**Kick-off: dispensing hot cell with two hand-driven master-slave manipulators**

Hospital radiopharmacies divide fluorine-18 and iodine-131 into vials every morning. They need a shielded cell in which one standing operator does this with both hands and feels what he touches. They have no workshop, only hand tools. We plan 40 cells a year at a works cost of 60,000 euros each.

**Shielding and access**
- Cut the dose rate from fluorine-18 at least 1,000 times.
- Two openings pass parts 120 mm across. A third passes equipment 300 mm square.
- All three stay locked while the activity inside is above a set level, against a 300 N pull.

**Work inside**
- Free room at least 750 mm wide, 450 mm deep and 600 mm high.
- Each hand carries 2.5 kg, grips objects up to 50 mm wide and reaches the middle of the floor.
- An arm stays where it is let go. A grip can be kept for minutes without strain.
- Worn gripping ends are changed on site, without taking the shielding apart.

**It must fit**
- Vials 24 mm across and 60 mm high.
- The customer's activity meter: a chamber 146 mm across and 370 mm high with a 60 mm well, shielded from the cell, and a 3.4 kg readout within the operator's reach.
- A 230 V supply; the cell draws at most 200 W.
- A DN 100 extract pipe above the roof. The work space stays below room pressure, with 0.002 bar for the whole air path. Extracted activity stays behind shielding.

**Site**
- A bay 2.2 m wide, 2 m deep with the arms at rest, and 2.7 m high, service doors open. Another cell stands at the right and a wall behind, so regular access is from the front and left.
- At most 4 tonnes.
- All surfaces are wiped daily with disinfectant.

Processes and suppliers are open.

---

**1. Shield the chamber, not the cabinet**

Lead cuts 511 keV radiation tenfold in about 15 mm. 40 mm gives 10^(40/15) = 460 times, too little; 50 mm gives about 2,000. Lining the whole 1.2 x 0.88 x 2.35 m cabinet takes 11.9 m² x 567 kg/m² = 6.7 t, over the limit. So 50 mm slabs enclose only an 880 x 600 x 737 mm chamber, on a table in a welded frame of 80 x 80 x 4 mm S235 tube. The skins are 2 mm 304 and the chamber's lining is 3 mm 316, for the disinfectant.

**2. Break the lines of sight to the operator**

- The rails above and below the front wall are filled with lead and lap its level seams. The upright seams at its sides stay straight, 1 mm wide and 50 mm deep.
- The port plugs are 70 mm thick in the middle, tapered and stepped. The shield door's flange laps its doorway by 40 mm.
- The window is 125 mm of glass at 5.2 g/cm³, by weight equal to 57 mm of lead.
- Air and the chamber's cables turn corners in lead mazes. The first extract filter hangs inside the chamber, so what it collects stays shielded. Iodine that passes it reaches an unshielded filter above: how much is to be tested.
- The meter hangs below the floor in its own 70 mm lead well. Its cable leaves by a straight 20 mm hole, which alone would point down with no lead in its way. So a 17 kg lead maze, the same casting as the ceiling's, is screwed under it: it puts 50 mm of lead in line and turns the cable aside. A dipper carries the vial down. A source above an open mouth would shine straight into the meter, so the dipper hangs from a lead stopper, 54 mm thick, whose 18 mm lip covers the 5 mm gap round it. That gap is 31% of the mouth and the lip cuts 10^(18/15) = 16 times, so about 2% still passes. With its vial the dipper weighs 1.9 kg, within a hand's 2.5 kg. Out of the well it can't stand on its cup: the stopper weighs 18 N, and the 7 mm stem buckles at about 13 N. So one tong holds it while the other puts the vial in or takes it out.

**3. A master that is a parallel copy**

An arm reaching outward from the wall would save depth, but it is a mirror image. When the slave's 260 mm upper arm drops from level to 60°, its elbow moves 130 mm toward the operator, while a mirrored master's moves 130 mm away from him. So the master's shoulder stands 665 mm in front of the cabinet and its upper arm points back to the wall. Shoulder, elbow and wrist angles then match 1:1. The carrying frame is a loop, into whose window the upper arm rises.

The tube axes lie 1,690 mm high and 278 mm off centre. To take the dipper 50 mm above the floor's middle, an arm rolls atan(278/530) = 28° and dips asin((598 - 474)/260) = 29°. It has 45° and 60°. In depth it reaches 152 + 260 cos 29° + 27 = 406 mm, the floor's middle.

**4. Ropes sized by the worst reach**

With the forearm 50° out and the hand level, 24.5 N acts 412 mm from the elbow: 10.1 N m. The forearm's own weight adds an estimated 2 N m. On a rope radius of 22.3 mm that is 12/0.0223 = 540 N. Shoulder and elbow therefore get 2 mm stainless ropes, and idlers with a 28.5 mm root, 14 rope diameters.

A right-angle turn loads an idler with 1.41 x 540 = 760 N. An ordinary 8 x 16 x 4 mm bearing is rated at 710 N, so these ropes run on full-complement ones of 1,030 N. The 760 N holds for a preload of up to 270 N, half the pull. The lighter wrist, azimuth and grip lines keep the ordinary type in their idlers.

**5. Weights, not springs**

A spring set for an upright arm is 1/cos 45° = 1.4 times too strong at full roll. A weight follows gravity by itself. The rear weight balances both upper arms; the upright one, on the elbow's crank, balances both forearms. A keel under the slave's shoulder balances the frame in roll. With 2.5 kg in a locked grip, an arm let go still sinks: 10.1 N m at the elbow is unbalanced. Hand-set brakes from roll to wrist, still to be sized, must hold it, and the weights must grow to balance what the brakes add to the arm.

**6. A wrist that leaves the middle free**

Two side gears, each with a rope drum, drive one output gear: together they elevate, opposed they twist. The grip cord runs through the hollow stem. The load pulls 24.5 x 0.134/(2 x 0.0183) = 90 N on each drum. Thicker rope would be stiffer, but asks for larger pulleys and so for a bulkier wrist. I keep 1.4 mm rope and accept some give.

**7. A grip that holds itself**

40 N on each of two rubber pads holds 2 x 40 x 0.6 = 48 N, nearly twice the load. Through the links this takes about 150 N in the cord. The cord is doubled round the trigger's sheave, so the trigger needs about 6 N m, or some 80 N at 80 mm along its blade. Nobody holds that for minutes. A rod therefore props the trigger, and a cocking plate grips the rod until the thumb frees it.

**8. Eleven lines through a shielded tube**

Each 80 mm stainless tube turns on two sealed bearings. A lead ring fills the space round it, and an 80 mm lead plug with eleven rope ways fills its bore. These are straight and 3.2 mm wide, so a source level with them shines past the ropes: a lead block must stand behind the first idlers. The sleeve's 112 mm of steel, tenfold in about 50 mm, gives only 10^(112/50) = 170 times and needs a lead collar. Neither is in the model yet. A shaft seal closes the outside. Only a rubber wiper closes the rope ways, so the chamber's lower pressure must keep air moving inward there. If the extract fails, iodine can reach the operator, so a pressure alarm sits on the electrics' rail, with a hose to the chamber's side of the inlet filter. It has its own battery, since a power cut stops fan and controller together. It also sounds while a port or the shield door is open; its mute ends by itself when the pressure returns, and after five minutes at the latest, so that an extract that fails meanwhile is heard. The extract runs day and night. Once a week, with the chamber empty, the operator stops it to hear the alarm.

**9. Openings on the free sides**

The ports are in front and the 360 mm shield door is at the left, behind a hinged panel. Spring-locked solenoid bolts hold all three without power. They draw only below the detector's threshold. It can't see a source in the well under the lead stopper, so the meter's readout must hold the bolts too; it isn't wired to them yet. A 300 N pull on a port's knob becomes 300 x 219/131 = 500 N at its keeper.

**Making 40 cells, 80 arms**

- *Arm frame:* sand-cast A356, bored. A solid block would weigh about 47 kg, most of it chips; a die is too dear for 80 a year. Draft is 1.2°, and one core makes the rope channel.
- *Arms:* 7075 for the upper arms and elbow forks, 6061 for forearms and wrist halves, milled or turned. Both arms are the same hand, and master and slave share upper arms, drums and wrists, which the cost aim asks for.
- *Skins and plates:* laser-cut, and bent where needed.
- *Grips:* printed in PA12, without a mould.
- *Bought:* cast lead with steel inserts, glass, bearings, ropes, filters, locks, electrics.

**Assembly and service**

1. Weld the frame. Set the floor lead and liner, then bolt the other slabs round them.
2. Fit out the shield wall on the bench: window, ports, tubes, both arms, ropes and weights.
3. Draw the wall on to its gasket, shim it and bolt it in.
4. Hang the shield door. Fit electrics, filters, shelf and panels.
5. Electric cables to the wall's locks end in plugs, so the wall can come out.
6. To change a tong, work through a port: roll back its boot, loosen one set screw, and take out the screw that holds the cord.

**Check against the brief**

| Target | Verdict |
|---|---|
| Dose cut 1,000 times | Met by plain slabs, about 2,000, and by the same 50 mm of lead under the meter's cable hole; window, seams and that hole's maze to be tested; missed in line with the arm tubes and their sleeves until they get more lead |
| Free room | Met: 880 wide, 544 deep behind the window, 687 high under the filter |
| 2.5 kg a hand | Idler bearings hold by the sum above; ropes and whole arm to be tested |
| Grip 50 mm, and the vial | Met: 60 mm |
| Feels what he touches | Ropes carry forces back; their friction to be tested |
| Middle of floor | Met |
| Arm stays put; grip kept | Missed with a load, for want of brakes; empty arm and grip to be tested |
| Gripping ends changed on site | Provided for; to be tested |
| Openings | Met: a port is 140 mm clear, and 128 mm where its sprung bolt stands out; the door is 360 mm clear |
| Locks against 300 N | To be tested; locking missed for a source in the well |
| Meter and readout | Fit met: 150 mm lead well, swinging shelf at the left; the stopper lets through about 2% of what an open mouth would; the meter's reading with a source above it to be tested |
| 230 V, 200 W | Met: 40 + 60 + 24 x 2.8 = 167 W, plus the supply's losses |
| DN 100 extract | Size met; the duct ends level with the roof, so the site's pipe needs a nipple; iodine that passes the shielded filter to be tested |
| Air at 0.002 bar, inward flow | To be tested; the alarm's switching point is set then, and its sound checked at the operator's place |
| Bay | Met: 1.93 m wide with the left panel open, 1.75 m deep, 2.37 m high |
| 4 t | Met: about 3.4 t, of which lead is 2.7 t |
| Disinfectant | Stainless 304 and 316 suit it; the aluminium is still bare and must be anodised; that, 420 parts, paint and plastics to be tested |
| 60,000 euros | Not costed; shared arm parts, the casting and mould-free grips serve it |

Trade-offs I accept: a level tong gives about 5° under full load, an estimate to be tested. With the handle twisted over 70°, the grip lock can end elevation at 108° instead of 120°. One point I don't accept yet: an overhaul of the arms needs a lift truck to draw out the wall, and the customer has only hand tools. The buyer must be asked whether our service may bring one.

The brakes, the arm tubes' extra lead, the readout's hold on the locks and the anodising aren't in the model that follows, and they hold up its release.

design.py (build123d, millimetres) builds the pieces and their assembly, and ends with product, the parts list, where each made piece names the folder of its shop programs. Its other words: bodies: what moves as one, the first standing still; joins: how the copies of a body hold; joints: a tree, each at 0 in the pose drawn; stops: copies that meet at the end of a range; loops: pins that close a linkage; couples: gears, screws, belts and cables; springs: their two ends; cables: drawn only; order: each copy with the way it comes from, and how far; show: about six seconds of the product at work; yearly: how many are made in a year; spec: the ratings, loads, sizes and flows of such a product; drives: what moves each axis; tools: tool points with their payload; tolerances: datums, sizes and fits that matter, by piece. Part 1 of 5:

FILE: design.py
"""Dispensing hot cell with a pair of hand-driven, articulated master-slave manipulators."""

import functools
import math
from collections import defaultdict

from build123d import *


# ---- Cabinet: the front is y = 0, the chamber lies toward +y
WIDTH, DEPTH, HEIGHT = 1200, 880, 2350
SKIN, SEAM = 2, 2
OPENING, COLUMN_DEPTH, RETURN = 890, 165, 34
PLINTH_TOP, BAND_BOTTOM, LEDGE, LINTEL, HOOD_FOOT = 135, 925, 1070, 1880, 1955
HOOD_CREASE, HOOD_OUT, SIDE_SEAM = 2140, 68, 1875
TUBE_SIDE, TUBE_WALL = 80, 4  # welded frame
POST_X = WIDTH / 2 - SKIN - TUBE_SIDE / 2
POST_Y = (76, DEPTH - SKIN - TUBE_SIDE / 2)
RAIL_HALF = POST_X - TUBE_SIDE / 2
SIDE_RAIL = POST_Y[1] - POST_Y[0] - TUBE_SIDE
FOOT_RAIL, TABLE_RAIL, HEAD_RAIL, TOP_RAIL = 60, 1007, 1919, HEIGHT - SKIN - TUBE_SIDE / 2
PANEL_SCREW_Y, PANEL_SCREW_Z, BACK_SCREW_X, BEARER_X = 260, 20, 420, 230
TABLE, TABLE_THICK = TABLE_RAIL + TUBE_SIDE / 2, 10
LEAD, LINER, LINER_RADIUS = 50, 3, 10
CHAMBER_W, CHAMBER_D, CHAMBER_H, CHAMBER_FRONT = 880, 600, 737, 106
FLOOR = TABLE + TABLE_THICK + LEAD + LINER
CEILING, CHAMBER_BACK = FLOOR + CHAMBER_H, CHAMBER_FRONT + CHAMBER_D
WELL_Y, WELL_BORE, WELL_CAN, WELL_LEAD, WELL_HIGH, HANGER, HANGER_LONG = 420, 60, 150, 70, 450, 150, 500
WELL_DEEP, DIPPER_TAB = 328, 50
STOPPER, STEM_AT, STEM_DEEP, TAB_DEEP = (25, 36, 40, 18), 19, 10, 12  # the stopper's radius and length, its lip's radius and thickness
MAZE_SCREWS = [(0, -45), (0, 45)]
EXTRACT_AT, AIR_AT, GLAND_AT, LAMP_AT, DETECTOR_AT = (0, 220), (-200, 640), (40, 600), (0, 660), (0, 520)  # in the chamber's ceiling
AIR_HOLE, AIR_BORE, MAZE_STEP, MAZE_HIGH, FILTER_SCREW = 60, 56, 160, 106, 108
LEAD_BOLT_X, LEAD_BOLT_Y, INSERT = 300, (160, 540), 24  # the slabs have cast-in steel inserts M10, which also take eye bolts
FOOT_PLATE, FOOT_THICK, ANCHOR = 150, 10, 75

# ---- Shield wall
WALL_FACE, WALL_PLATE, WALL_HALF, WALL_BAR = 35, 8, 442, 10
WALL_POCKET, WALL_SHIM, WALL_BOLT_HOLE = LEAD + 2, 4, 14  # room for the scatter of the cast lead and the welded frame
WALL_BOTTOM, WALL_TOP = LEDGE + 2, HEAD_RAIL - TUBE_SIDE / 2 - WALL_SHIM
RAIL_SPACER = 20
WALL_BOLT_X, WALL_BOLT_Y = (-380, 0, 380), WALL_FACE + WALL_PLATE + WALL_POCKET / 2
WALL_BACK, GASKET, GASKET_GAP, LINER_FLANGE = WALL_BOLT_Y + WALL_POCKET / 2 + LINER, 8, 5.5, 6
DRAW_SCREWS = [(x, z) for x in (-330, -170, 170, 330) for z in (FLOOR + 11, CEILING - 11)]  # they draw the wall on to its gasket
WINDOW_Z, WINDOW_FLANGE, WINDOW_BEZEL, WINDOW_CLEAR, WINDOW_GLASS, WINDOW_SCREW = 1493, 302, 264, 216, 240, 142
WINDOW_RIM, WINDOW_DEEP = 107, 20
WINDOW_STEP, WINDOW_COLLAR, WINDOW_HOOD = 67, 270, 278
PORT_X, PORT_Z, PORT_COVER, PORT_THICK, PORT_BASE = 218, 1234, 230, 24, 10
PORT_MOUTH, PORT_STEP, PORT_BORE, PORT_WALL = 190, (184, 165, 18), 140, 2  # the step's two diameters and its depth
PORT_GAP, PLUG_PLAY, PLUG_FLANGE, PLUG_SCREW, PLUG_CAP = 2, 1.5, (110, 216, 17), 35, 30
LATCH_HIGH, LATCH_THICK, LATCH_STUD, LATCH_TURNS, TOMMY = PORT_GAP + PORT_THICK, 6, 14, 2, 24.5
KEEPER_AT, KEEPER = 51, (14, 30, 26, 3)  # neck and flange
GUARD_BODY, GUARD_AXIS, GUARD_SCREW, GUARD_OUT, GUARD_STROKE = (32, 70), 20, 22, 13.5, 12
PORT_KNOB, PORT_LATCH, PORT_HINGE, HINGE_OUT, PORT_SWING = -88, -138, 131, 24, 100
DOOR_HALF, DOOR_DEEP, DOOR_PIVOT, DOOR_LOCK, DOOR_SWING, DOOR_STOP = 441.5, 18, (432.5, 9), (45, 850), 113, 4

# ---- Shield door, behind the left panel
DOORWAY_AT, DOORWAY_CLEAR, DOORWAY, DOOR_PLUG, DOOR_LAP = (460, 1450), 360, 420, (412, 392), (500, 44, 2)  # the lap's width, thickness and gap
DOOR_PLATE, DOOR_BOLTS, DOOR_GASKET, DOOR_CLAMP_Y, DOOR_GUARD_Y = 10, (356, 240), (388, 366, GASKET_GAP), 187, 260
STRAP, STRAP_Z, STRAP_PIN, STRAP_PIVOT_Y, DOOR_LUG = (30, 40, 200), 200, 16, 750, (50, 30)
PANEL_PIVOT, PANEL_NECK, PANEL_LUG, PANEL_FOLD = (-590, 140), (32, 48, 14, 8), 10, 20  # the neck's radii, its arm's width and its thickness
PANEL_HINGES = {"Left panel": (200, 900, 1770), "Left top panel": (1990, 2200)}

# ---- Fittings
GRILLE_X, GRILLE_Z, GRILLE, GRILLE_PITCH = 453, 2252, 180, 152.4
SWITCH_X, SWITCH_Z, LAMP_Z, SWITCH_BOX, SWITCH_PLATE = -524, 1862, 1766, (1534, 2000, 42), (98, 206, 1804)
SCREEN_X, SCREEN_Z, SCREEN_BOX, SCREEN_CUT = -475, 1435, (244, 196, 50), (192, 138)
PULL_Y, PULL_Z, PULL_SPAN, PULL_RISE, PULL_BEND, PULL_TUBE = 775, 1530, 340, 62, 40, 22
SIDE_LOCK = (590, 2147)
BRACKET_X, BRACKET_Z, BRACKET, BRACKET_OUT = -492, 884, (64, 116, 6), 27
SWING_LINK, SWING_WIDE, SWING_BOSS, SWING_HIGH, SWING_ANGLES = 170, 24, 40, 30, (-118, 162)
SWING_RANGES, SWING_PIN, SWING_STOP, BUSH_WALL = ((-5, 40), (-10, 60), (-55, 15)), 14, (14.5, 6.4, 8.5), 1  # the stop's radius, and its slot's width and depth
SHELF, SHELF_TOP, SHELF_TURN = (354, 250, 3), 1000, -27
DECK_Y, DECK_Z, RAIL_X, RAIL_SCREW, CLINCH = 420, SIDE_SEAM + TUBE_SIDE / 2, -350, 130, 5.4  # electrics

# ---- Manipulator: x across, y into the cell, z up, from the tube's axis in the cabinet's front
ARM_X, ARM_Z = 278, 1690
TUBE_D, TUBE_BORE, TUBE_COLD, TUBE_HOT, TUBE_HEAD = 80, 70, -212, 108, 85
RING_D, RING_THICK, RING_PCD, SLEEVE_D, SLEEVE_FLANGE, SLEEVE_PCD = 210, 10, 188, 120, 164, 144
ROLL_BEARING_Y, SEAL_Y, COLLAR_D, COLLAR_LONG, ROLL_STOP_R = (-7, 83), 95, 102, 15, 55.5
NOSE_D, NOSE_FRONT, NOSE_BACK, NOSE_SINK = 112, -160, -262, 13.2
NOSE_SCREWS = ((-174, -1), (-198, -1), (-186, 1))  # y, below or above
MASTER_SHOULDER, SLAVE_SHOULDER = -665, 152
FRAME_SIDE = [(-222, -30), (-636, -30, 25), (-650, -41, 20), (-706, -41, 41), (-706, 22, 60), (-652, 208, 14), (-272, 208, 22), (-222, 50, 30)]
FRAME_WINDOW = [(-338, 27, 12), (-596, 27, 12), (-594, 62, 60), (-563, 155, 18), (-346, 155, 18)]
FRAME_FRONT = [(57, -60), (57, 39, 10), (39, 57, 12), (29, 224)]
ROOM_SIDE = [(-262, -70), (-688, -70), (-688, 0), (-700.5, 0), (-700.5, 21, 50), (-648, 203, 9), (-276, 203, 17), (-227.5, 49, 20), (-227.5, -20), (-262, -20)]
ROOM_FRONT = [(48, -80), (48, 36, 6), (34, 52, 10), (24.5, 212)]
FRAME_DRAFT, FRAME_EDGE, LUG = 1.2, 4, (-200, -43, 20, 102)
BANKS = ((-232, 10, 52), (-290, 183, 33), (-620, 183, 33))  # y, z and half width over the bosses
BOSS_IN, BOSS_OUT, FORK_OUT, SPOT_FACE = 42, 61, 50.5, 13
SHOULDER_SEAT, SHOULDER_WIDE, SHOULDER_LIP, BOSS_SEAT = 27.99, 7, 25, 17  # for 61902 bearings, two in each boss of the red frame
SHIM = 0.1  # on each face of a pulley bearing's inner ring, so that the outer ring runs free
LANE, PIVOT = 4 + 2 * SHIM, 8  # one lane a rope
BANK_ROOM, BANK_SLEEVE, BANK_FLANGE = 25, 10, (12, 1)  # the cast faces stand 1.9 clear of a bank, which two sleeves locate
ROPE, WRIST_ROPE, AZIMUTH_ROPE = 2, 1.4, 1.2  # 7x49 stainless, prestretched; the first is for shoulder and elbow
GRIP_CORD = 1  # heat-set HMPE braid, 1.6 kN, which asks for pulleys of 8 diameters
PLUG_Y, PLUG_PIN, WIPER, ROPE_WAY = (15, 95), 25, 1, (64, 56, 11)
FORK_BANK = (-38, BANKS[0][1])  # from the slave's shoulder: it keeps the ropes on the shoulder's idlers when the arm rises
KEEL_AT, KEEL_D, KEEL_THICK, KEEL_PLATE = (-5, -120), 100, 27, 4
OVERSIZE = 0.025  # of the dowels, which are pressed into H7 holes
IDLER_ROOT, IDLER_D, IDLER_GROOVE, GUIDE_ROOT, GUIDE_D, GUIDE_HALF = 28.5, 33, 3, 19, 22, 1.5 + SHIM
SHAFT_D, SQUARE, LEVER_SEAT, LEVER_PIN = 15, 12, 66, 18
DRUM_X, DRUM_ROOT, DRUM_GROOVES, DRUM_DISC, DRUM_FACE, DRUM_LONG = 23.3, 42.5, (2.2, 5.2), 68, 10.7, 17.7
CRANK, STOP_R, STOP_ANGLE, STOP_D, STOP_BOSS = 28, 30.5, 120, 6, 35
ROD_WIDE, ROD_THICK, ROD_PIN, ROD_BUSH, STUD_SEAT, LID, ARM_RELIEF = 14, 5, 6, 8, 12, (48, 180), (32, 20, 30)
WEIGHT_D, UPRIGHT_THICK, REAR_THICK, REAR_CAP = 120, 42, 41, 15
REAR_GAP = 0.5  # between the rear weight and its cap, so that their screw squeezes the lever
LEVER_WIDE, LEVER_THICK, LEVER_LONG, LEVER_SLOT, UPRIGHT_R, REAR_R = 32, 7, 160, (125, 146), 138, 138
UPPER_ARM, ARM_HALF, ARM_INSIDE, ARM_FLOOR, ARM_TOP, BANK_HALF = 260, 23, 19, -18, 18, 3.5 * LANE + 0.1
ELBOW_SEAT, ELBOW_WIDE, ELBOW_BOSS = 22, 7, 28  # for 608 bearings
ELBOW_HALF = ARM_INSIDE + ELBOW_WIDE
FORK_HALF, FORK_BASE, BARREL_TOP, BARREL_END, BARREL_D = 18.7, -69.5, -76, -116, 47
FOREARM_OFFSET = 15  # the forearm's axis lies where the ropes leave the elbow's idlers
FORK_SET_SCREW = (BANK_HALF + FORK_HALF) / 2
FORK_SCREWS = [(x, y) for x in (-9, 9) for y in (-15, 15)]
AZIMUTH_BEARINGS, AZIMUTH_GROOVES, AZIMUTH_ROOT, AZIMUTH_STOPS, SPACER_SCREW = (-92, -115), (-95.5, -98), 27, (-101.5, -105), -104
SIDE_PULLEY, SIDE_HALF, ROPE_WINDOW = (14.25, 31, -87), 1.75 + SHIM, (6, -97, 18, 6)  # window: floor, height, half length, width
MASTER_FOREARM, SLAVE_FOREARM, FOREARM_D, FOREARM_WALL, TUBE_SCREW, SPIGOT_D = 442, 340, 42, 1.5, 8, 39.5
WRIST_OFFSET, WRIST_TOP, WRIST_R, WRIST_HALF, WRIST_ROOM, WRIST_SLOT = 12, 47, 23, 22.5, 18.8, 6.8
WRIST_GUIDE, WRIST_SCREWS, SPIGOT_ANGLES = (1, 31.5), ((-26.5, 39), (-25.5, 21)), (65, 245)
MODULE, TEETH, TOOTH_WIDE, BACKLASH = 1.5, 16, 5, 0.16  # mitre gears
GEAR_TOE, GEAR_HEEL, GEAR_R, GEAR_BACK, GEAR_GROOVES, GEAR_ROOT, GEAR_SEAT = 9.4, 13.4, 13, 19.5, (15.1, 17.9), 35, 11.4
SHANK_D, SHANK_END, SHANK_FLAT, SOCKET, SOCKET_SCREW = 13, 45, 5.9, 32, 37.5
GEAR_DRUM, GEAR_FLANGE, GEAR_ANCHORS, PEG_R, PEG_DEEP = (14.1, 18.9), 38.6, (115, 65), 5.8, 1.8
DRUM_ROOM, STEM_SEAT, HOUSING_SEAT = (16, 40, GEAR_BACK + 0.4), 9.9, 18.7
YOKE_HALF, YOKE_TOP, ROLLER, ROLLER_D, ROLLER_SLOT = 7, 8.5, (5.6, -3.4), 10, (1.25, -8.6)
GRIP_SEAT, GRIP_ANGLE, GRIP_LONG, HANDLE_HALF = (-26, -54), 10, 106, 13
SLEEVE_IN_GRIP, GRIP_PIN = (6.4, 8, 79), 9  # bore, outside, length
TRIGGER_AT, TRIGGER_ARM, TRIGGER_HALF, TRIGGER_TRAVEL = (-15.5, -72), 21.5, 5, 34
HANDLE_TOP, LOCK_AT, LOCK_ROD, LOCK_FULCRUM = (-10, -SOCKET), 7.5, (5, 41), 10  # grip lock, along the handle's top face
LOCK_SCREW, LOCK_RELIEF, LOCK_NOTCH = 8.5, (4, 0.3), (15.5, 18)  # the relief's width and depth, the notch's diameter and centre
LOCK_DOWEL, LOCK_NECK = (3.1, 12), (3, 8.5)  # the dowel lies beside the rod's axis and under that face, in the rod's neck
LOCK_PLATE, LOCK_LIFT, LOCK_COCK, LOCK_EYE, LOCK_SPRING = (-17, 13.7, 24.4, 2), 2, 3.2, 5.1, (-7, 4, 0.4, 4)
SHEAVE_ROOT, SHEAVE_D, SHEAVE_SLOT, ROPE_ANCHOR, TRIGGER_POCKETS = 10, 13.5, (1.6, 13.2), (11.4, -53), ((-41, 15, -64), (-10, 15, -58))
LINK, LINK_ARM, LINK_SHUT, LINK_OPEN, DRIVE_PIVOT, IDLE_STEP = 36, 20, -20, 30, (24.7, 66.8), (10, -6)  # tong
JAW_LONG, JAW_HALF, PAD, SPOOL_AT, SPOOL_GROOVE, SPRING_FREE = 46, 4.5, 1.5, 70, (2.7, 7.8), 35
SPOOL_D, SPOOL_LONG, SPOOL_SCREW, SPOOL_ROOM, NOSE_ARM = 16, 16, 13, -52, (3.4, 1.5)
LINK_SLOT, JAW_SLOT, TONG_SLOT, TONG_WINGS, TONG_HALF, SPRING_WIRE, SPRING_D = 1.6, 4.2, -55, (-81, -51), 39, 0.8, 12
LINK_MID = (LINK_SHUT + LINK_OPEN) / 2
PULL = 2 * LINK_ARM * math.sin(math.radians(LINK_OPEN - LINK_MID))

# Ranges, from: frame upright, upper arm level, forearm plumb, tong in line with the forearm
RANGES = {"roll": (-45, 45), "shoulder": (-60, 25), "elbow": (-50, 50), "azimuth": (-170, 170), "elevation": (-60, 120), "twist": (-160, 160)}
ELBOW_FOLD = (-39, 62)  # forearm against upper arm: these stops keep the stud off the ropes, and the tie rod off its dead point
POSES = {"left": {"roll": 1, "shoulder": -15, "elbow": -21, "azimuth": -34, "elevation": 27, "twist": -30},
         "right": {"roll": 1, "shoulder": 7, "elbow": 11, "azimuth": 162, "elevation": -4, "twist": -158}}

PITCH = {2.5: 0.45, 3: 0.5, 4: 0.7, 5: 0.8, 6: 1, 8: 1.25, 10: 1.5, 12: 1.75}
X, Y, Z = Vector(1, 0, 0), Vector(0, 1, 0), Vector(0, 0, 1)
CUT = Mode.SUBTRACT


# ---------------------------------------------------------------- features

def polar(r, angle, about=(0, 0)):
    return about[0] + r * math.cos(math.radians(angle)), about[1] + r * math.sin(math.radians(angle))


def circle_of(count, d, first=0):
    return [polar(d / 2, first + 360 * k / count) for k in range(count)]


def corners(w, h):
    return [(u * w / 2, v * h / 2) for u, v in ((1, 1), (-1, 1), (-1, -1), (1, -1))]


def outline(points):
    """A sketch through (u, v) points; a third number rounds that corner, or chamfers it if negative."""
    with BuildSketch() as sketch:
        Polygon(*[p[:2] for p in points], align=None)
        for u, v, size in (p for p in points if len(p) == 3):
            corner = sketch.vertices().sort_by_distance((u, v, 0))[0]
            fillet(corner, size) if size > 0 else chamfer(corner, -size)
    return sketch.sketch


def rounded(w, h, r, at=(0, 0), turn=0):
    with BuildSketch() as sketch, Locations(at):
        RectangleRounded(w, h, r, rotation=turn) if r else Rectangle(w, h, rotation=turn)
    return sketch.sketch


def discs(d, *centres):
    with BuildSketch() as sketch, Locations(*(centres or [(0, 0)])):
        Circle(d / 2)
    return sketch.sketch


def slot(a, b, wide):
    with BuildSketch() as sketch:
        SlotCenterPoint(((a[0] + b[0]) / 2, (a[1] + b[1]) / 2), b, wide)
    return sketch.sketch


def shifted(points, by, closed=True):
    """The corners of a line, moved to its left; each also gives the way that the line turns there."""
    out = []
    for k, p in enumerate(points):
        here = Vector(p[:2])
        come = (here - Vector(points[k - 1][:2])).normalized() if closed or k else None
        go = (Vector(points[(k + 1) % len(points)][:2]) - here).normalized() if closed or k < len(points) - 1 else come
        come = go if come is None else come
        at = here + Z.cross(come + go) * (by / (1 + come.dot(go)))
        out.append((at.X, at.Y, come.cross(go).Z))
    return out


def folded(line, thick=SKIN, radius=None):
    """The section of a bent sheet whose middle follows the line."""
    radius = radius or thick
    sides = [[(u, v, radius + thick * (turn * side < 0)) if abs(turn) > 1e-6 else (u, v) for u, v, turn in shifted(line, side * thick / 2, False)] for side in (1, -1)]
    return outline(sides[0] + sides[1][::-1])


def both_sides(half):
    return half + [(-p[0], *p[1:]) for p in reversed(half)]


def prism(sketch, axis, low, high, mode=Mode.ADD):
    """Extrudes a sketch along an axis; its u, v are y, z along X; x, z along Y; x, y along Z."""
    plane = {"X": Plane.YZ.offset(low), "Y": Plane.XZ.offset(-high), "Z": Plane.XY.offset(low)}[axis]
    extrude(plane * sketch, amount=high - low, dir=plane.z_dir, mode=mode)


def block(xs, ys, zs, mode=Mode.ADD):
    with Locations((sum(xs) / 2, sum(ys) / 2, sum(zs) / 2)):
        Box(*(abs(b - a) for a, b in (xs, ys, zs)), mode=mode)


def turned(profile, mode=Mode.ADD):
    """Revolves (radius, z) points about Z."""
    revolve(Plane.XZ * outline(profile), Axis.Z, mode=mode)


def aim(at=(0, 0, 0), z=Z, x=None):
    return Plane(origin=at, z_dir=z, x_dir=x).location


def sink(profile, places, along):
    with BuildPart(mode=Mode.PRIVATE) as tool:
        turned(profile)
    add([aim(at, along) * tool.part for at in places], mode=CUT)


def hole(places, along, d, deep, point=False):
    """Plain holes; a blind one may end in the drill's point."""
    sink([(0, 0), (d / 2, 0), (d / 2, deep), (0, deep + 0.3 * d * point)], places, along)


def tapped(places, along, d, deep):
    """Blind threads, drilled three pitches deeper."""
    core, end = (d - PITCH[d]) / 2, deep + 3 * PITCH[d]
    sink([(0, 0), (d / 2, 0), (d / 2, deep), (core, deep), (core, end), (0, end + 0.6 * core)], places, along)


def countersunk(places, along, d, top, deep):
    sink([(0, 0), (top / 2, 0), (d / 2, (top - d) / 2), (d / 2, deep), (0, deep)], places, along)


def pan(w, h, deep):
    """A tray of skin sheet, its face on y = 0 and its four flanges toward +y."""
    mid, corner = SKIN / 2, 2 * SKIN
    prism(folded([(-w / 2 + mid, deep), (-w / 2 + mid, mid), (w / 2 - mid, mid), (w / 2 - mid, deep)]), "Z", corner - h / 2, h / 2 - corner)
    prism(folded([(deep, -h / 2 + mid), (mid, -h / 2 + mid), (mid, h / 2 - mid), (deep, h / 2 - mid)]), "X", corner - w / 2, w / 2 - corner)


def square_tube(axis, low, high):
    prism(rounded(TUBE_SIDE, TUBE_SIDE, 2 * TUBE_WALL), axis, low, high)
    prism(rounded(TUBE_SIDE - 2 * TUBE_WALL, TUBE_SIDE - 2 * TUBE_WALL, TUBE_WALL), axis, low, high, CUT)


# ---------------------------------------------------------------- wall unit: z runs out of the wall's face

def out_of_wall(y):
    return WALL_FACE - y


def make_wall_ring():
    """The large chamfer squeezes an O-ring against the wall and the sleeve, by 18%."""
    with BuildPart() as ring:
        turned([(SLEEVE_D / 2, 0, -4.2), (RING_D / 2, 0, -0.5), (RING_D / 2, RING_THICK, -1.5), (SLEEVE_D / 2, RING_THICK, -0.5)])
        hole([(*p, RING_THICK) for p in circle_of(6, RING_PCD, 30)], -Z, 6.6, RING_THICK)
        hole([(*p, RING_THICK) for p in circle_of(6, SLEEVE_PCD)], -Z, 5, RING_THICK)
    return ring.part


def roll_stop_angles():
    """Where the two pins in the sleeve's face meet the collar's pin."""
    touch = math.degrees(math.asin((STOP_D + 0.05) / ROLL_STOP_R))
    return -90 + RANGES["roll"][0] - touch, -90 + RANGES["roll"][1] + touch


def make_wall_sleeve():
    front, rear, end = *(out_of_wall(y) for y in ROLL_BEARING_Y), out_of_wall(SEAL_Y + 10)
    body, flange, seat = SLEEVE_D / 2 - 0.03, RING_THICK + 8, 49.99
    with BuildPart() as sleeve:
        turned([(seat, end, -0.8), (body, end, -1), (body, RING_THICK), (SLEEVE_FLANGE / 2, RING_THICK, -0.5), (SLEEVE_FLANGE / 2, flange, -1.5), (62, flange, 2), (62, front, -1.5),
                (seat, front, -0.5), (seat, front - 10), (47, front - 10), (47, rear), (seat, rear)])  # bearing and seal seats
        hole([(*p, flange) for p in circle_of(6, SLEEVE_PCD)], -Z, 5.5, 8)
        hole([(*polar(ROLL_STOP_R, a), front) for a in roll_stop_angles()], -Z, STOP_D, 15, point=True)
    return sleeve.part


def make_through_tube():
    hot, head, cold = out_of_wall(TUBE_HOT), out_of_wall(ROLL_BEARING_Y[1] + 10), out_of_wall(TUBE_COLD)
    r, seat, bore, front = TUBE_D / 2 - 0.02, TUBE_D / 2 + 0.005, TUBE_BORE / 2, out_of_wall(ROLL_BEARING_Y[0])
    with BuildPart() as tube:
        turned([(bore, hot), (TUBE_HEAD / 2, hot, -0.8), (TUBE_HEAD / 2, head, -0.5), (seat, head), (seat, front - 0.5), (r, front), (r, cold, -1), (bore, cold)])
        tapped([(*p, hot) for p in fork_bolts()], Z, 4, 10)
        for y, side in NOSE_SCREWS:
            hole([(0, side * TUBE_D / 2, out_of_wall(y))], -side * Y, 5, 6)
        hole([(0, TUBE_D / 2 + 1, out_of_wall(PLUG_PIN))], -Y, 3, 7)
    return tube.part


def make_sleeve_lead():
    """Fills the ring between tube and sleeve, from bearing to bearing."""
    return make_ring(TUBE_D + 1, 93.8, out_of_wall(ROLL_BEARING_Y[0] + 11), out_of_wall(ROLL_BEARING_Y[1] - 1))


def make_tube_collar():
    r = TUBE_D / 2
    with BuildPart() as collar:
        turned([(r, 0, -0.5), (r + 3, 0), (r + 3, 1), (COLLAR_D / 2, 1, -0.5), (COLLAR_D / 2, COLLAR_LONG, -1.5), (r, COLLAR_LONG, -0.5)])
        for way in (X, Y):
            hole([way * COLLAR_D / 2 + Z * 8], -way, 6, 12)
        hole([(0, -COLLAR_D / 2, 6)], Y, STOP_D, 12)
    return collar.part


def on(root, d=WRIST_ROPE):
    """The radius of a rope's middle in a groove."""
    return (root + d) / 2 + 0.06


def lane_rope(lane):
    return (GRIP_CORD, WRIST_ROPE, WRIST_ROPE, AZIMUTH_ROPE, ROPE, ROPE)[abs(lane)]


def tube_ropes(y):
    """Where the eleven ropes cross the through tube, as (x, z, d); no joint moves them sideways."""
    part, ropes = (y - BANKS[0][0]) / (SLAVE_SHOULDER - BANKS[0][0]), []
    for lane in range(-5, 6):
        d = lane_rope(lane)
        start = end = lane * LANE, BANKS[0][1] - on(IDLER_ROOT, d)
        if d == ROPE:
            end = math.copysign(DRUM_X + DRUM_GROOVES[abs(lane) - 4], lane), on(DRUM_ROOT, d) * (1 if abs(lane) == 5 else -1)
        ropes.append((*(a + (b - a) * part for a, b in zip(start, end)), d))
    return ropes


def make_tube_plug():
    """Closes the tube's bore to radiation; a dowel clocks its rope ways, which are cast-in stainless tubes."""
    with BuildPart() as plug:
        prism(discs(TUBE_BORE - 0.2), "Y", *PLUG_Y)
        near, far = PLUG_Y[0] - 1, PLUG_Y[1] + 1
        for (x0, z0, _), (x1, z1, _) in zip(tube_ropes(near), tube_ropes(far)):
            hole([(x0, near, z0)], Vector(x1 - x0, far - near, z1 - z0), 3.2, far - near + 1)
        hole([(0, PLUG_PIN, TUBE_BORE / 2)], -Z, 3.1, 8)
    return plug.part


def make_rope_wiper():
    """Closes the tube's bore to air; each rope is drawn through a hole of nine tenths its size."""
    with BuildPart() as wiper:
        prism(discs(TUBE_BORE - 0.2), "Y", PLUG_Y[0] - WIPER, PLUG_Y[0])
        for x, z, d in tube_ropes(PLUG_Y[0] - WIPER / 2):
            hole([(x, PLUG_Y[0], z)], -Y, 0.9 * d, WIPER)
    return wiper.part


# ---------------------------------------------------------------- red frame and balance

def drafted(points, inward):
    """A side outline carried to both sides of the parting plane, with draft."""
    reach = 60
    moved = [(u, v, *(r - math.copysign(1, turn) * inward for r in p[2:])) for (u, v, turn), p in zip(shifted(points, inward), points)]
    with BuildPart() as body:
        for side in (1, -1):
            loft([Plane.YZ * outline(points), Plane.YZ.offset(side * reach) * outline(moved)], ruled=True)
    return body.part


def cone(at, along, d, start, end, edge=0, draft=0.06):
    """A cast boss, d across at its face."""
    with BuildPart(mode=Mode.PRIVATE) as boss:
        turned([(0, start), (d / 2 + draft * (end - start), start), (d / 2, end, edge) if edge else (d / 2, end), (0, end)])
    return aim(at, along) * boss.part


@functools.cache
def frame_skin(stock=0):
    """The outside of the casting; stock is left on the faces that are machined."""
    lean = 60 * math.tan(math.radians(FRAME_DRAFT))
    with BuildPart() as skin:
        add(drafted(FRAME_SIDE, -lean))
        add(drafted(FRAME_WINDOW, lean), mode=CUT)
        prism(outline(both_sides(FRAME_FRONT)), "Y", -800, 0, Mode.INTERSECT)
        flanks = [f for f in skin.faces() if abs(f.normal_at().X) > 0.3]
        rims = [e for f in flanks for e in f.edges()]
        fillet([e for e in rims if sum(e.is_same(other) for other in rims) == 1], FRAME_EDGE)
        nose = [(0, NOSE_FRONT + stock), *[(NOSE_D / 2 - 12, y) for y in sorted({NOSE_FRONT, NOSE_FRONT + stock})[::-1]], (NOSE_D / 2, NOSE_FRONT - 12, 10), (NOSE_D / 2, NOSE_BACK + 4, 6), (NOSE_D / 2 - 9, NOSE_BACK - 4), (0, NOSE_BACK - 4)]
        revolve(outline(nose), Axis.Y)
        add(cone((0, *LUG[:2]), -X, LUG[2] - 2, 0, LUG[3], 3, 0.03))
        for way in (X, -X):
            add(cone((0, MASTER_SHOULDER, 0), way, 42, 50, BOSS_OUT + stock))
            add([cone((0, y, z), way, 16, half - 8, half + stock) for y, z, half in BANKS[1:]])
    return skin.part


@functools.cache
def frame_room():
    """The core: a channel that is open to the window and below, with the ropes' way in from the tube."""
    with BuildPart() as room:
        prism(outline(ROOM_SIDE), "X", -60, 60)
        prism(outline(both_sides(ROOM_FRONT)), "Y", -800, 0, Mode.INTERSECT)
        rims = [e for f in room.faces() if abs(f.normal_at().X) > 0.3 for e in f.edges()]
        fillet([e for e in rims if sum(e.is_same(other) for other in rims) == 1 and e.center().Z > 5], 3)
        prism(discs(DRUM_DISC + 4, (MASTER_SHOULDER, 0)), "X", 3.5 - ROOM_FRONT[0][0], ROOM_FRONT[0][0] - 3.5)
        revolve(outline([(0, NOSE_FRONT + 30), (TUBE_D / 2 - 3, NOSE_FRONT + 30), (TUBE_D / 2 - 3, TUBE_COLD - 5), (45, TUBE_COLD - 13), (45, NOSE_BACK - 10), (0, NOSE_BACK - 10)]), Axis.Y)
        for way in (X, -X):
            add(cone((0, MASTER_SHOULDER, 0), -way, 38, -60, -BOSS_IN), mode=CUT)
            add(cone((0, *polar(STOP_R, STOP_ANGLE, (MASTER_SHOULDER, 0))), -way, 14, -60, -STOP_BOSS), mode=CUT)
            add([cone((0, y, z), -way, 16, -60, -BANK_ROOM) for y, z, _ in BANKS], mode=CUT)
    return room.part


def make_red_frame():
    seat = SHOULDER_SEAT / 2
    with BuildPart() as frame:
        add(frame_skin())
        add(frame_room(), mode=CUT)
        sink([(0, 0), (TUBE_D / 2 + 1, 0), (TUBE_D / 2, 1), (TUBE_D / 2, NOSE_FRONT - TUBE_COLD), (0, NOSE_FRONT - TUBE_COLD)], [(0, NOSE_FRONT, 0)], -Y)
        for way in (X, -X):
            sink([(0, 0), (seat + 0.5, 0), (seat, 0.5), (seat, BOSS_SEAT), (SHOULDER_LIP / 2, BOSS_SEAT), (SHOULDER_LIP / 2, 22), (0, 22)], [way * BOSS_OUT + Y * MASTER_SHOULDER], -way)
            hole([way * BANKS[0][2] + Vector(0, *BANKS[0][:2])], way, SPOT_FACE, 10)
        hole([(-70, y, z) for y, z, _ in BANKS], X, BANK_SLEEVE, 140)
        hole([(-70, *polar(STOP_R, STOP_ANGLE, (MASTER_SHOULDER, 0)))], X, STOP_D, 140)
        for y, side in NOSE_SCREWS:
            countersunk([(0, y, side * NOSE_D / 2)], -side * Z, 5.5, NOSE_SINK, 18)
    return frame.part


def make_bank_pin(half):
    """Carries a bank of idlers; a screw goes in at each end."""
    r, end = PIVOT / 2 - 0.005, half - 0.05
    with BuildPart() as pin:
        turned([(0, -end), (r, -end, -0.4), (r, end, -0.4), (0, end)])
        for way in (Z, -Z):
            tapped([way * end], -way, 5, 9)
    return pin.part


def make_nose_pin():
    return make_bank_pin(BANKS[0][2] + BANK_FLANGE[1])


def make_corner_pin():
    return make_bank_pin(BANKS[1][2] + BANK_FLANGE[1])


def make_fork_pin():
    return make_bank_pin(FORK_OUT)


def make_fork_spacer():
    return make_ring(PIVOT + 0.1, BANK_SLEEVE, ROPE_WAY[0] / 2 - 0.1, 3.5 * LANE)


def make_bank_sleeve(half):
    """Seats on the frame's machined outer face, and reaches in to the inner rings of a bank."""
    (flange, thick), bore, r, nose = BANK_FLANGE, PIVOT / 2, BANK_SLEEVE / 2 - 0.015, 5.5 * LANE
    with BuildPart() as sleeve:
        turned([(bore, nose), (r, nose, -0.3), (r, half), (flange / 2, half), (flange / 2, half + thick, -0.3), (bore, half + thick)])
    return sleeve.part


def make_nose_sleeve():
    return make_bank_sleeve(BANKS[0][2])


def make_corner_sleeve():
    return make_bank_sleeve(BANKS[1][2])


def make_elbow_pin():
    return make_bank_pin(ELBOW_HALF)


def make_pulley(bore, root, d, wide, groove, lead_in=(-0.2,)):
    with BuildPart() as pulley:
        turned([(bore / 2, -wide / 2), (d / 2, -wide / 2), (d / 2, -groove / 2), (root / 2, -groove / 2), (root / 2, groove / 2), (d / 2, groove / 2), (d / 2, wide / 2), (bore / 2, wide / 2, *lead_in)])
    return pulley.part


def make_idler():
    """Its groove is over two ropes wide: at the master's elbow a rope's two legs pass side by side."""
    return make_pulley(15.99, IDLER_ROOT, IDLER_D, LANE - 2 * SHIM, IDLER_GROOVE)


def make_guide_pulley():
    return make_pulley(10.03, GUIDE_ROOT, GUIDE_D, 2.8, WRIST_ROPE + 0.2)  # with room for the retaining compound


def make_side_pulley():
    return make_pulley(13.03, GUIDE_ROOT, GUIDE_D, 2.8, WRIST_ROPE + 0.2)  # for a 618/6 bearing, with room for the retaining compound


def make_drum(stop_from, stop_to, crank=False):
    """Anchors two opposed ropes; the notch in its disc ends the joint's range."""
    root, rim, disc = DRUM_ROOT / 2, DRUM_ROOT / 2 + 2.75, DRUM_DISC / 2
    grooves = [p for z in DRUM_GROOVES for p in ((rim, z - 1.1), (root, z - 1.1), (root, z + 1.1), (rim, z + 1.1))]
    with BuildPart() as drum:
        turned([(0, 0), (rim, 0, -0.3), *grooves, (rim, DRUM_FACE - 4), (disc, DRUM_FACE - 4), (disc, DRUM_FACE, -0.3), (11, DRUM_FACE), (11, DRUM_LONG, -0.5), (0, DRUM_LONG)])
        prism(rounded(SQUARE, SQUARE, 0), "Z", 0, DRUM_LONG, CUT)
        with BuildSketch(Plane.XY.offset(DRUM_FACE - 4)):
            for r in (STOP_R, STOP_R + 4):
                SlotArc(Edge.make_circle(r, start_angle=stop_from, end_angle=stop_to), STOP_D + 0.1)
            add([rounded(4, STOP_D + 0.1, 0, polar(STOP_R + 2, a), a) for a in (stop_from, stop_to)])
        extrude(amount=4, mode=CUT)
        hole([(11, 0, DRUM_LONG - 3.5)], -X, 4, 6)
        if crank:
            prism(discs(ROD_PIN - 0.05, (0, CRANK)), "Z", DRUM_FACE, DRUM_FACE + ROD_THICK + 0.3)
            tapped([(0, CRANK, DRUM_FACE + ROD_THICK + 0.3)], -Z, 3, 6.5)
        hole([(x, 0, DRUM_FACE) for x in (-16.5, 16.5)], -Z, 5, DRUM_FACE)  # for the ropes' nipples
        for way, z in zip((-X, X), DRUM_GROOVES):
            hole([way * rim + Z * z], -way, 2.1, rim - 16.5)
    return drum.part


def make_shoulder_drum():
    return make_drum(*(STOP_ANGLE - a for a in RANGES["shoulder"][::-1]))


def make_elbow_drum():
    return make_drum(*(a - STOP_ANGLE for a in RANGES["elbow"]), crank=True)


def make_stub_shaft(inner, bearing_face, lever, bore):
    """Drives a drum by its square and holds the idlers' spindle; the master's also carries a weight lever."""
    r, square_end = SHAFT_D / 2, DRUM_X + DRUM_LONG
    end = [(9, LEVER_SEAT, -0.3), (5.99, LEVER_SEAT), (5.99, LEVER_SEAT + 26, -0.5), (0, LEVER_SEAT + 26)] if lever else [(9, bearing_face + 4.5, -0.8), (0, bearing_face + 4.5)]
    with BuildPart() as shaft:
        turned([(0, inner), (r, inner, -0.5), (r, bearing_face), (9, bearing_face), *end])
        with BuildSketch(Plane.XY.offset(inner)):
            Circle(r + 1)
            Rectangle(SQUARE - 0.04, SQUARE - 0.04, mode=CUT)
        extrude(amount=square_end - inner, mode=CUT)
        hole([(0, 0, inner)], Z, *bore, point=True)
        if lever:
            hole([(-10, 0, LEVER_SEAT + LEVER_PIN)], X, 4, 20)
    return shaft.part


def make_master_shoulder_shaft():
    return make_stub_shaft(BANK_HALF, BOSS_OUT, True, (PIVOT, 16))


def make_master_elbow_shaft():
    return make_stub_shaft(DRUM_X, BOSS_OUT, True, (PIVOT + 0.05, 24))


def make_slave_shoulder_shaft():
    return make_stub_shaft(BANK_HALF, FORK_OUT, False, (PIVOT, 16))


def make_slave_elbow_shaft():
    return make_stub_shaft(DRUM_X, FORK_OUT, False, (PIVOT + 0.05, 24))


def make_shaft_spacer():
    return make_ring(SHAFT_D + 0.1, 18, BOSS_SEAT - 2 * SHOULDER_WIDE)


def make_weight_lever():
    with BuildPart() as lever:
        prism(slot((0, 0), (0, LEVER_LONG - LEVER_WIDE / 2), LEVER_WIDE), "Z", 0, LEVER_THICK)
        prism(rounded(LEVER_WIDE, LEVER_WIDE, 5), "Z", 0, 35)
        prism(slot(*((0, y) for y in LEVER_SLOT), 6.6), "Z", 0, LEVER_THICK, CUT)  # to trim the balance
        hole([(0, 0, 0)], Z, 12, 27, point=True)
        hole([(-LEVER_WIDE / 2, 0, LEVER_PIN)], X, 4, LEVER_WIDE)
    return lever.part


def make_weight(thick, seat):
    """A disc with a counterbore for an M6 screw in its face z = thick."""
    with BuildPart() as disc:
        turned([(3.3, 0), (WEIGHT_D / 2, 0, -0.5), (WEIGHT_D / 2, thick, 3), (5.5, thick), (5.5, thick - seat), (3.3, thick - seat)])
    return disc.part


def make_upright_weight():
    return make_weight(UPRIGHT_THICK, 8)


def make_rear_weight_cap():
    return make_weight(REAR_CAP, 7)


def make_rear_weight():
    with BuildPart() as disc:
        turned([(0, 0), (WEIGHT_D / 2, 0, -0.5), (WEIGHT_D / 2, REAR_THICK, 3), (0, REAR_THICK)])
        prism(slot((0, -WEIGHT_D), (0, 22), LEVER_WIDE + 0.4), "Z", 0, LEVER_THICK - REAR_GAP, CUT)
        tapped([(0, 0, LEVER_THICK - REAR_GAP)], Z, 6, 18)
    return disc.part


# ---------------------------------------------------------------- shoulder, upper arm and elbow, for master and slave

def fork_bolts():
    return [polar((TUBE_HEAD + TUBE_BORE) / 4, a) for a in (70, 110, 250, 290)]


def make_slave_fork():
    base = TUBE_HOT - SLAVE_SHOULDER
    with BuildPart() as fork:
        prism(outline([(base, -43), (base + 8, -43), (18, -15, 12), (18, 15, 12), (base + 8, 43), (base, 43)]), "X", -FORK_OUT, FORK_OUT)
        block((-BOSS_IN, BOSS_IN), (base + 8, 30), (-50, 50), CUT)
        prism(rounded(*ROPE_WAY), "Y", base, base + 8, CUT)
        hole([(x, base, z) for x, z in fork_bolts()], Y, 4.5, 8)
        for way in (X, -X):
            sink([(0, 0), (SHOULDER_SEAT / 2, 0), (SHOULDER_SEAT / 2, SHOULDER_WIDE), (SHOULDER_LIP / 2, SHOULDER_WIDE), (SHOULDER_LIP / 2, 10), (0, 10)], [way * FORK_OUT], -way)
        hole([(-FORK_OUT, *FORK_BANK)], X, PIVOT, 2 * FORK_OUT)
    return fork.part


def make_keel_plate():
    x, z = KEEL_AT
    with BuildPart() as plate:
        prism(outline([(-20, -29.5, 4), (x - 20, z - 20, 6), (x + 20, z - 20, 6), (20, -29.5, 4)]), "Y", 0, KEEL_PLATE)
        hole([(u, 0, v) for u, v in fork_bolts() if v < 0], Y, 4.5, KEEL_PLATE)
    return plate.part


def make_keel_weight():
    """Hangs under the slave's shoulder against the red frame, and brings the arm's centre of mass on to the roll axis."""
    return make_disc(KEEL_D, KEEL_THICK)


def make_upper_arm():
    """A channel from the shoulder to the elbow; the ropes run between its cheeks, and the elbow's stud meets their lower edge at each end of the fold."""
    low, high, web_end, nose = ARM_FLOOR - 2.5, ARM_TOP, LID[1], ELBOW_BOSS / 2 + 1
    folded_edge, open_edge = (ROD_WIDE / 2 + 0.05 - polar(CRANK, angle)[0] for angle in ELBOW_FOLD)
    with BuildPart() as arm:
        prism(outline([(-18, low, 15), (200, low, 20), (222, folded_edge, 20), (UPPER_ARM + 6, folded_edge, 12), (UPPER_ARM + 15, open_edge, 9), (UPPER_ARM + 29, open_edge, 3),
                       (UPPER_ARM + 29, 3, 3), (UPPER_ARM + 5, nose, 20), (228, nose, 20), (200, high, 20), (-18, high, 15)]), "X", -ARM_HALF, ARM_HALF)
        prism(discs(ELBOW_BOSS, (UPPER_ARM, 0)), "X", -ELBOW_HALF, ELBOW_HALF)
        prism(outline(both_sides([(BANK_HALF, -20), (BANK_HALF, 18, 6), (ARM_INSIDE + 1, 28, 6), (ARM_INSIDE + 1, 205, 6), (ARM_INSIDE, 212, 6), (ARM_INSIDE, 300)])), "Z", ARM_FLOOR, high, CUT)
        prism(outline(both_sides([(BANK_HALF, -20), (BANK_HALF, 12, 6)])), "Z", low, 0, CUT)
        prism(outline(both_sides([(ARM_INSIDE, web_end, 6), (ARM_INSIDE, 300)])), "Z", low, 0, CUT)
        prism(rounded(SQUARE, SQUARE, 0), "X", 0, ARM_HALF, CUT)
        hole([(-ARM_HALF, 0, 0)], X, PIVOT, 10)
        hole([(-ELBOW_HALF, UPPER_ARM, 0)], X, ELBOW_SEAT, 2 * ELBOW_HALF)
        for way in (X, -X):  # lets the drums' ropes pass when the arm is raised
            hole([way * ARM_HALF + Vector(0, *ARM_RELIEF[:2])], -way, ARM_RELIEF[2], 1)
    return arm.part


def make_arm_lid():
    """Closes the channel to a box, which side loads don't twist."""
    with BuildPart() as lid:
        block((-ARM_HALF, ARM_HALF), LID, (ARM_TOP, ARM_TOP + SKIN))
    return lid.part


def make_tie_rod():
    with BuildPart() as rod:
        prism(slot((0, 0), (UPPER_ARM, 0), ROD_WIDE), "Z", 0, ROD_THICK)
        hole([(0, 0, 0), (UPPER_ARM, 0, 0)], Z, ROD_BUSH, ROD_THICK)
    return rod.part


def make_rod_bush():
    return make_sleeve(ROD_PIN, ROD_BUSH + 0.04, ROD_THICK)


def make_elbow_stud():
    face, seat, pin = DRUM_X + DRUM_FACE, STUD_SEAT / 2 - 0.015, ROD_PIN / 2 - 0.025
    end = face + ROD_THICK + 0.3
    with BuildPart() as stud:
        turned([(0, -FORK_HALF), (seat, -FORK_HALF, -0.5), (seat, FORK_HALF), (ROD_WIDE / 2, FORK_HALF), (ROD_WIDE / 2, face, -0.5), (pin, face), (pin, end, -0.3), (0, end)])
        tapped([(0, 0, end)], -Z, 3, 6.5)
    return stud.part


def make_elbow_fork():
    """From the elbow's axis down to the barrel; its lug carries the azimuth's side pulleys."""
    mid, lug, half = FOREARM_OFFSET, FOREARM_OFFSET + SIDE_PULLEY[1], SIDE_PULLEY[0] - SIDE_HALF
    with BuildPart() as fork:
        prism(outline([(-11, 11, 10.9), (-9.5, BARREL_TOP), (mid + 24, BARREL_TOP), (mid + 24, SIDE_PULLEY[2] - 7, 6), (lug + 6, SIDE_PULLEY[2] - 7, 6), (lug + 6, FORK_BASE - 4, 4),
                       (mid + 20, FORK_BASE + 3, 6), (12, -22, 30), (11, 11, 10.5)]), "X", -FORK_HALF, FORK_HALF)
        block((-BANK_HALF, BANK_HALF), (-20, 60), (FORK_BASE, 20), CUT)
        for side in (1, -1):
            block((side * half, side * 30), (mid + 19, 60), (-100, -40), CUT)
            prism(discs(10), "X", *sorted((side * FORK_HALF, side * ARM_INSIDE)))
        hole([(-20, 0, 0)], X, PIVOT, 40)
        hole([(-20, 0, -CRANK)], X, STUD_SEAT, 40)
        hole([(-20, lug, SIDE_PULLEY[2])], X, 6, 40)
        hole([(0, mid, FORK_BASE)], -Z, 24, 7)
        hole([(x, mid + y, FORK_BASE) for x, y in FORK_SCREWS], -Z, 4.5, 7)
        hole([(FORK_SET_SCREW, 0, 11)], -Z, 2.5, 8)
    return fork.part


def rope_window():
    floor, z, half, wide = ROPE_WINDOW
    prism(slot((wide / 2 - half, z), (half - wide / 2, z), wide), "Y", floor, 30, CUT)


def make_azimuth_barrel():
    r, seat, ceiling = BARREL_D / 2, AZIMUTH_BEARINGS[0] + 7, BARREL_TOP - 5
    with BuildPart() as barrel:
        turned([(12, BARREL_TOP), (r, BARREL_TOP, -1), (r, BARREL_END + 8), (r + 1.5, BARREL_END + 8, -0.5), (r + 1.5, BARREL_END, -0.8), (21, BARREL_END, -0.4), (21, seat), (20, seat), (20, ceiling), (12, ceiling)])
        hole([(x, y, BARREL_TOP) for x, y in FORK_SCREWS], -Z, 4, 6)
        rope_window()
        for way in (X, -X):
            hole([way * r + Z * SPACER_SCREW], -way, 3.4, 4)
        hole([(0, -r, z) for z in AZIMUTH_STOPS], Y, 2.5, 4)
    return barrel.part


def make_azimuth_spacer():
    top, bottom = AZIMUTH_BEARINGS[0], AZIMUTH_BEARINGS[1] + 7
    with BuildPart() as spacer:
        turned([(18.3, bottom, -0.6), (20.98, bottom, -0.3), (20.98, top, -0.3), (18.3, top, -0.6)])
        rope_window()
        for way in (X, -X):
            hole([way * 21 + Z * SPACER_SCREW], -way, 3, 4)
        hole([(0, -21, z) for z in AZIMUTH_STOPS], Y, 2.5, 4)
    return spacer.part


def make_azimuth_spindle():
    """Turns in the barrel; its groove is the azimuth's drum, on which two opposed ropes share one and a half turns."""
    clip, shoulder, collar, spigot = AZIMUTH_BEARINGS[0] + 7, AZIMUTH_BEARINGS[1], BARREL_END - 0.5, SPIGOT_D / 2 - 0.04
    top, bottom = AZIMUTH_GROOVES[0] + 0.75, AZIMUTH_GROOVES[1] - 0.75
    drum = [(15, top), (AZIMUTH_ROOT / 2, top), (AZIMUTH_ROOT / 2, bottom), (15, bottom)]
    with BuildPart() as spindle:
        turned([(12.5, clip + 3.7), (15, clip + 3.7, -0.3), (15, clip + 1.6), (14.3, clip + 1.6), (14.3, clip), (15, clip), *drum, (15, shoulder), (16.5, shoulder), (16.5, collar), (FOREARM_D / 2, collar),
                (FOREARM_D / 2, collar - 1.5), (spigot, collar - 1.5), (spigot, collar - 17, -0.8), (15, collar - 17), (15, collar - 3), (13.5, collar - 3), (12.5, AZIMUTH_STOPS[1] - 2)])
        hole([(0, 15, z) for z in AZIMUTH_STOPS], -Y, 2.5, 4)
        hole([(0, 15, z) for z in AZIMUTH_GROOVES], -Y, 1.4, 4)  # the ropes' ends: their nipples sit in the bore, on the side that the wrist's ropes leave free
        for angle in SPIGOT_ANGLES:
            hole([(*polar(20, angle), collar - 1.5 - TUBE_SCREW)], -Vector(polar(1, angle)), 3, 6)
    return spindle.part

def make_forearm_tube(forearm):
    top, bottom = BARREL_END - 2, WRIST_TOP - forearm
    with BuildPart() as tube:
        raw, bored, deep = FOREARM_D / 2 - FOREARM_WALL, SPIGOT_D / 2, 2 * TUBE_SCREW + 1
        turned([(raw, bottom + deep), (bored, bottom + deep), (bored, bottom, -0.4), (FOREARM_D / 2, bottom), (FOREARM_D / 2, top), (bored, top, -0.4), (bored, top - deep), (raw, top - deep)])
        for angle in SPIGOT_ANGLES:
            hole([(*polar(FOREARM_D / 2, angle), z) for z in (top - TUBE_SCREW, bottom + TUBE_SCREW)], -Vector(polar(1, angle)), 3.4, 3)
    return tube.part


def make_master_forearm():
    return make_forearm_tube(MASTER_FOREARM)


def make_slave_forearm():
    return make_forearm_tube(SLAVE_FOREARM)


# ---------------------------------------------------------------- wrist: origin where its axes meet, +y is its front

def make_wrist_half(side):
    """One half of the curved housing; the slot between the halves ends the elevation."""
    axis, span = -WRIST_OFFSET, lambda a, b: sorted((side * a, side * b))
    back, spigot = axis - FOREARM_D / 2, SPIGOT_D - 0.12
    with BuildPart() as half:
        with BuildSketch(Plane.YZ.offset(min(0, side * WRIST_HALF))):
            with BuildLine():
                bowl = CenterArc((0, 0), WRIST_R, 200, 170)
                Polyline(bowl @ 1, (15, WRIST_TOP), (back, WRIST_TOP), (back, 23.5), bowl @ 0)
            shape = make_face()
            fillet(shape.vertices().sort_by_distance((back, 23.5, 0))[0], 30)
            fillet(vertices().sort_by_distance((15, WRIST_TOP, 0))[0], 6)
        extrude(amount=WRIST_HALF)
        face = half.faces().sort_by(Axis.X)[-1 if side > 0 else 0]
        chamfer(face.edges(), 2)
        prism(discs(spigot, (0, axis)), "Z", WRIST_TOP, WRIST_TOP + 15)
        block(span(-30, 0), (-40, 20), (WRIST_TOP, 70), CUT)
        block(span(17, 30), (-40, 20), (WRIST_TOP, 70), CUT)
        with BuildSketch(Plane.YZ.offset(min(0, side * WRIST_ROOM))) as room:
            add([discs(DRUM_ROOM[1]), discs(GUIDE_D + 3, WRIST_GUIDE), rounded(20, 30, 3.5, (0, 16)), rounded(14, 70, 0, (axis - 1, 35))])
        extrude(amount=WRIST_ROOM, mode=CUT)
        prism(discs(DRUM_ROOM[1]) - discs(DRUM_ROOM[0]), "X", *span(WRIST_ROOM, DRUM_ROOM[2]), CUT)
        prism(discs(8, WRIST_GUIDE), "X", *span(GEAR_GROOVES[0] + GUIDE_HALF, WRIST_ROOM))
        low, high = (a - 90 for a in RANGES["elevation"])
        ends = [polar(SHANK_D / 2 + 0.05, low - 90), polar(SHANK_D / 2 + 0.05, high + 90)]
        sector = [ends[0], polar(40, low, ends[0]), *(polar(45, low + (high - low) * k / 4) for k in range(5)), polar(40, high, ends[1]), ends[1]]
        prism(outline(sector), "X", *span(0, WRIST_SLOT), CUT)
        hole([(0, 0, 0)], side * X, 10, HOUSING_SEAT + 3.1)
        hole([(0, *WRIST_GUIDE)], side * X, 6, WRIST_HALF)
        screws = [(0, *p) for p in WRIST_SCREWS]
        if side > 0:
            sink([(0, 0), (1.7, 0), (1.7, 12), (3, 12), (3, WRIST_HALF), (0, WRIST_HALF)], screws, X)
        else:
            tapped(screws, -X, 3, 9.5)
        angle = SPIGOT_ANGLES[side < 0]
        hole([(*polar(spigot / 2, angle, (0, axis)), WRIST_TOP + TUBE_SCREW)], -Vector(polar(1, angle)), 3, 17)
    return half.part


def make_right_wrist_half():
    return make_wrist_half(1)


def make_left_wrist_half():
    return make_wrist_half(-1)


def gap_section():
    """Root, pitch and tip points of one flank of a tooth gap at the heel, as (across, above the pitch cone)."""
    pitch = MODULE * TEETH / math.sqrt(2)
    base, involute = pitch * math.cos(math.radians(20)), lambda a: math.tan(a) - a
    at_pitch = (math.pi * MODULE + BACKLASH) / 4 / pitch - involute(math.radians(20))
    half = lambda r: at_pitch + involute(math.acos(min(1, base / r)))
    return [(r * math.sin(half(r)), r * math.cos(half(r)) - pitch) for r in (pitch - 1.4 * MODULE, pitch, pitch + 1.25 * MODULE)]


def mitre_teeth(first):
    """Cuts the gaps; they run to the apex, which is the origin."""
    distance, out = MODULE * TEETH / math.sqrt(2), Vector(1, 0, 1).normalized()
    root, pitch, tip = gap_section()
    with BuildPart(mode=Mode.PRIVATE) as gap:
        for size in (0.55, 1.25):
            with BuildSketch(Plane(origin=out * distance * size, x_dir=Y, z_dir=-out)):
                with BuildLine():
                    flanks = [ThreePointArc(*[(side * u * size, v * size) for u, v in (root, pitch, tip)]) for side in (1, -1)]
                    Line(flanks[0] @ 0, flanks[1] @ 0)
                    Line(flanks[0] @ 1, flanks[1] @ 1)
                make_face()
        loft(ruled=True)
        split(bisect_by=Plane.XY.offset(GEAR_HEEL), keep=Keep.BOTTOM)
    add([Rot(0, 0, first + 360 * k / TEETH) * gap.part for k in range(TEETH)], mode=CUT)


def mitre_blank():
    """The toe and the face cone."""
    toe = 1 - TOOTH_WIDE / (MODULE * TEETH / math.sqrt(2))
    r, z = (MODULE * (TEETH / 2 + sign * math.sqrt(0.5)) for sign in (1, -1))
    return [(r * toe - (GEAR_TOE - z * toe), GEAR_TOE), (r * toe, z * toe), (GEAR_R, z * GEAR_R / r)]
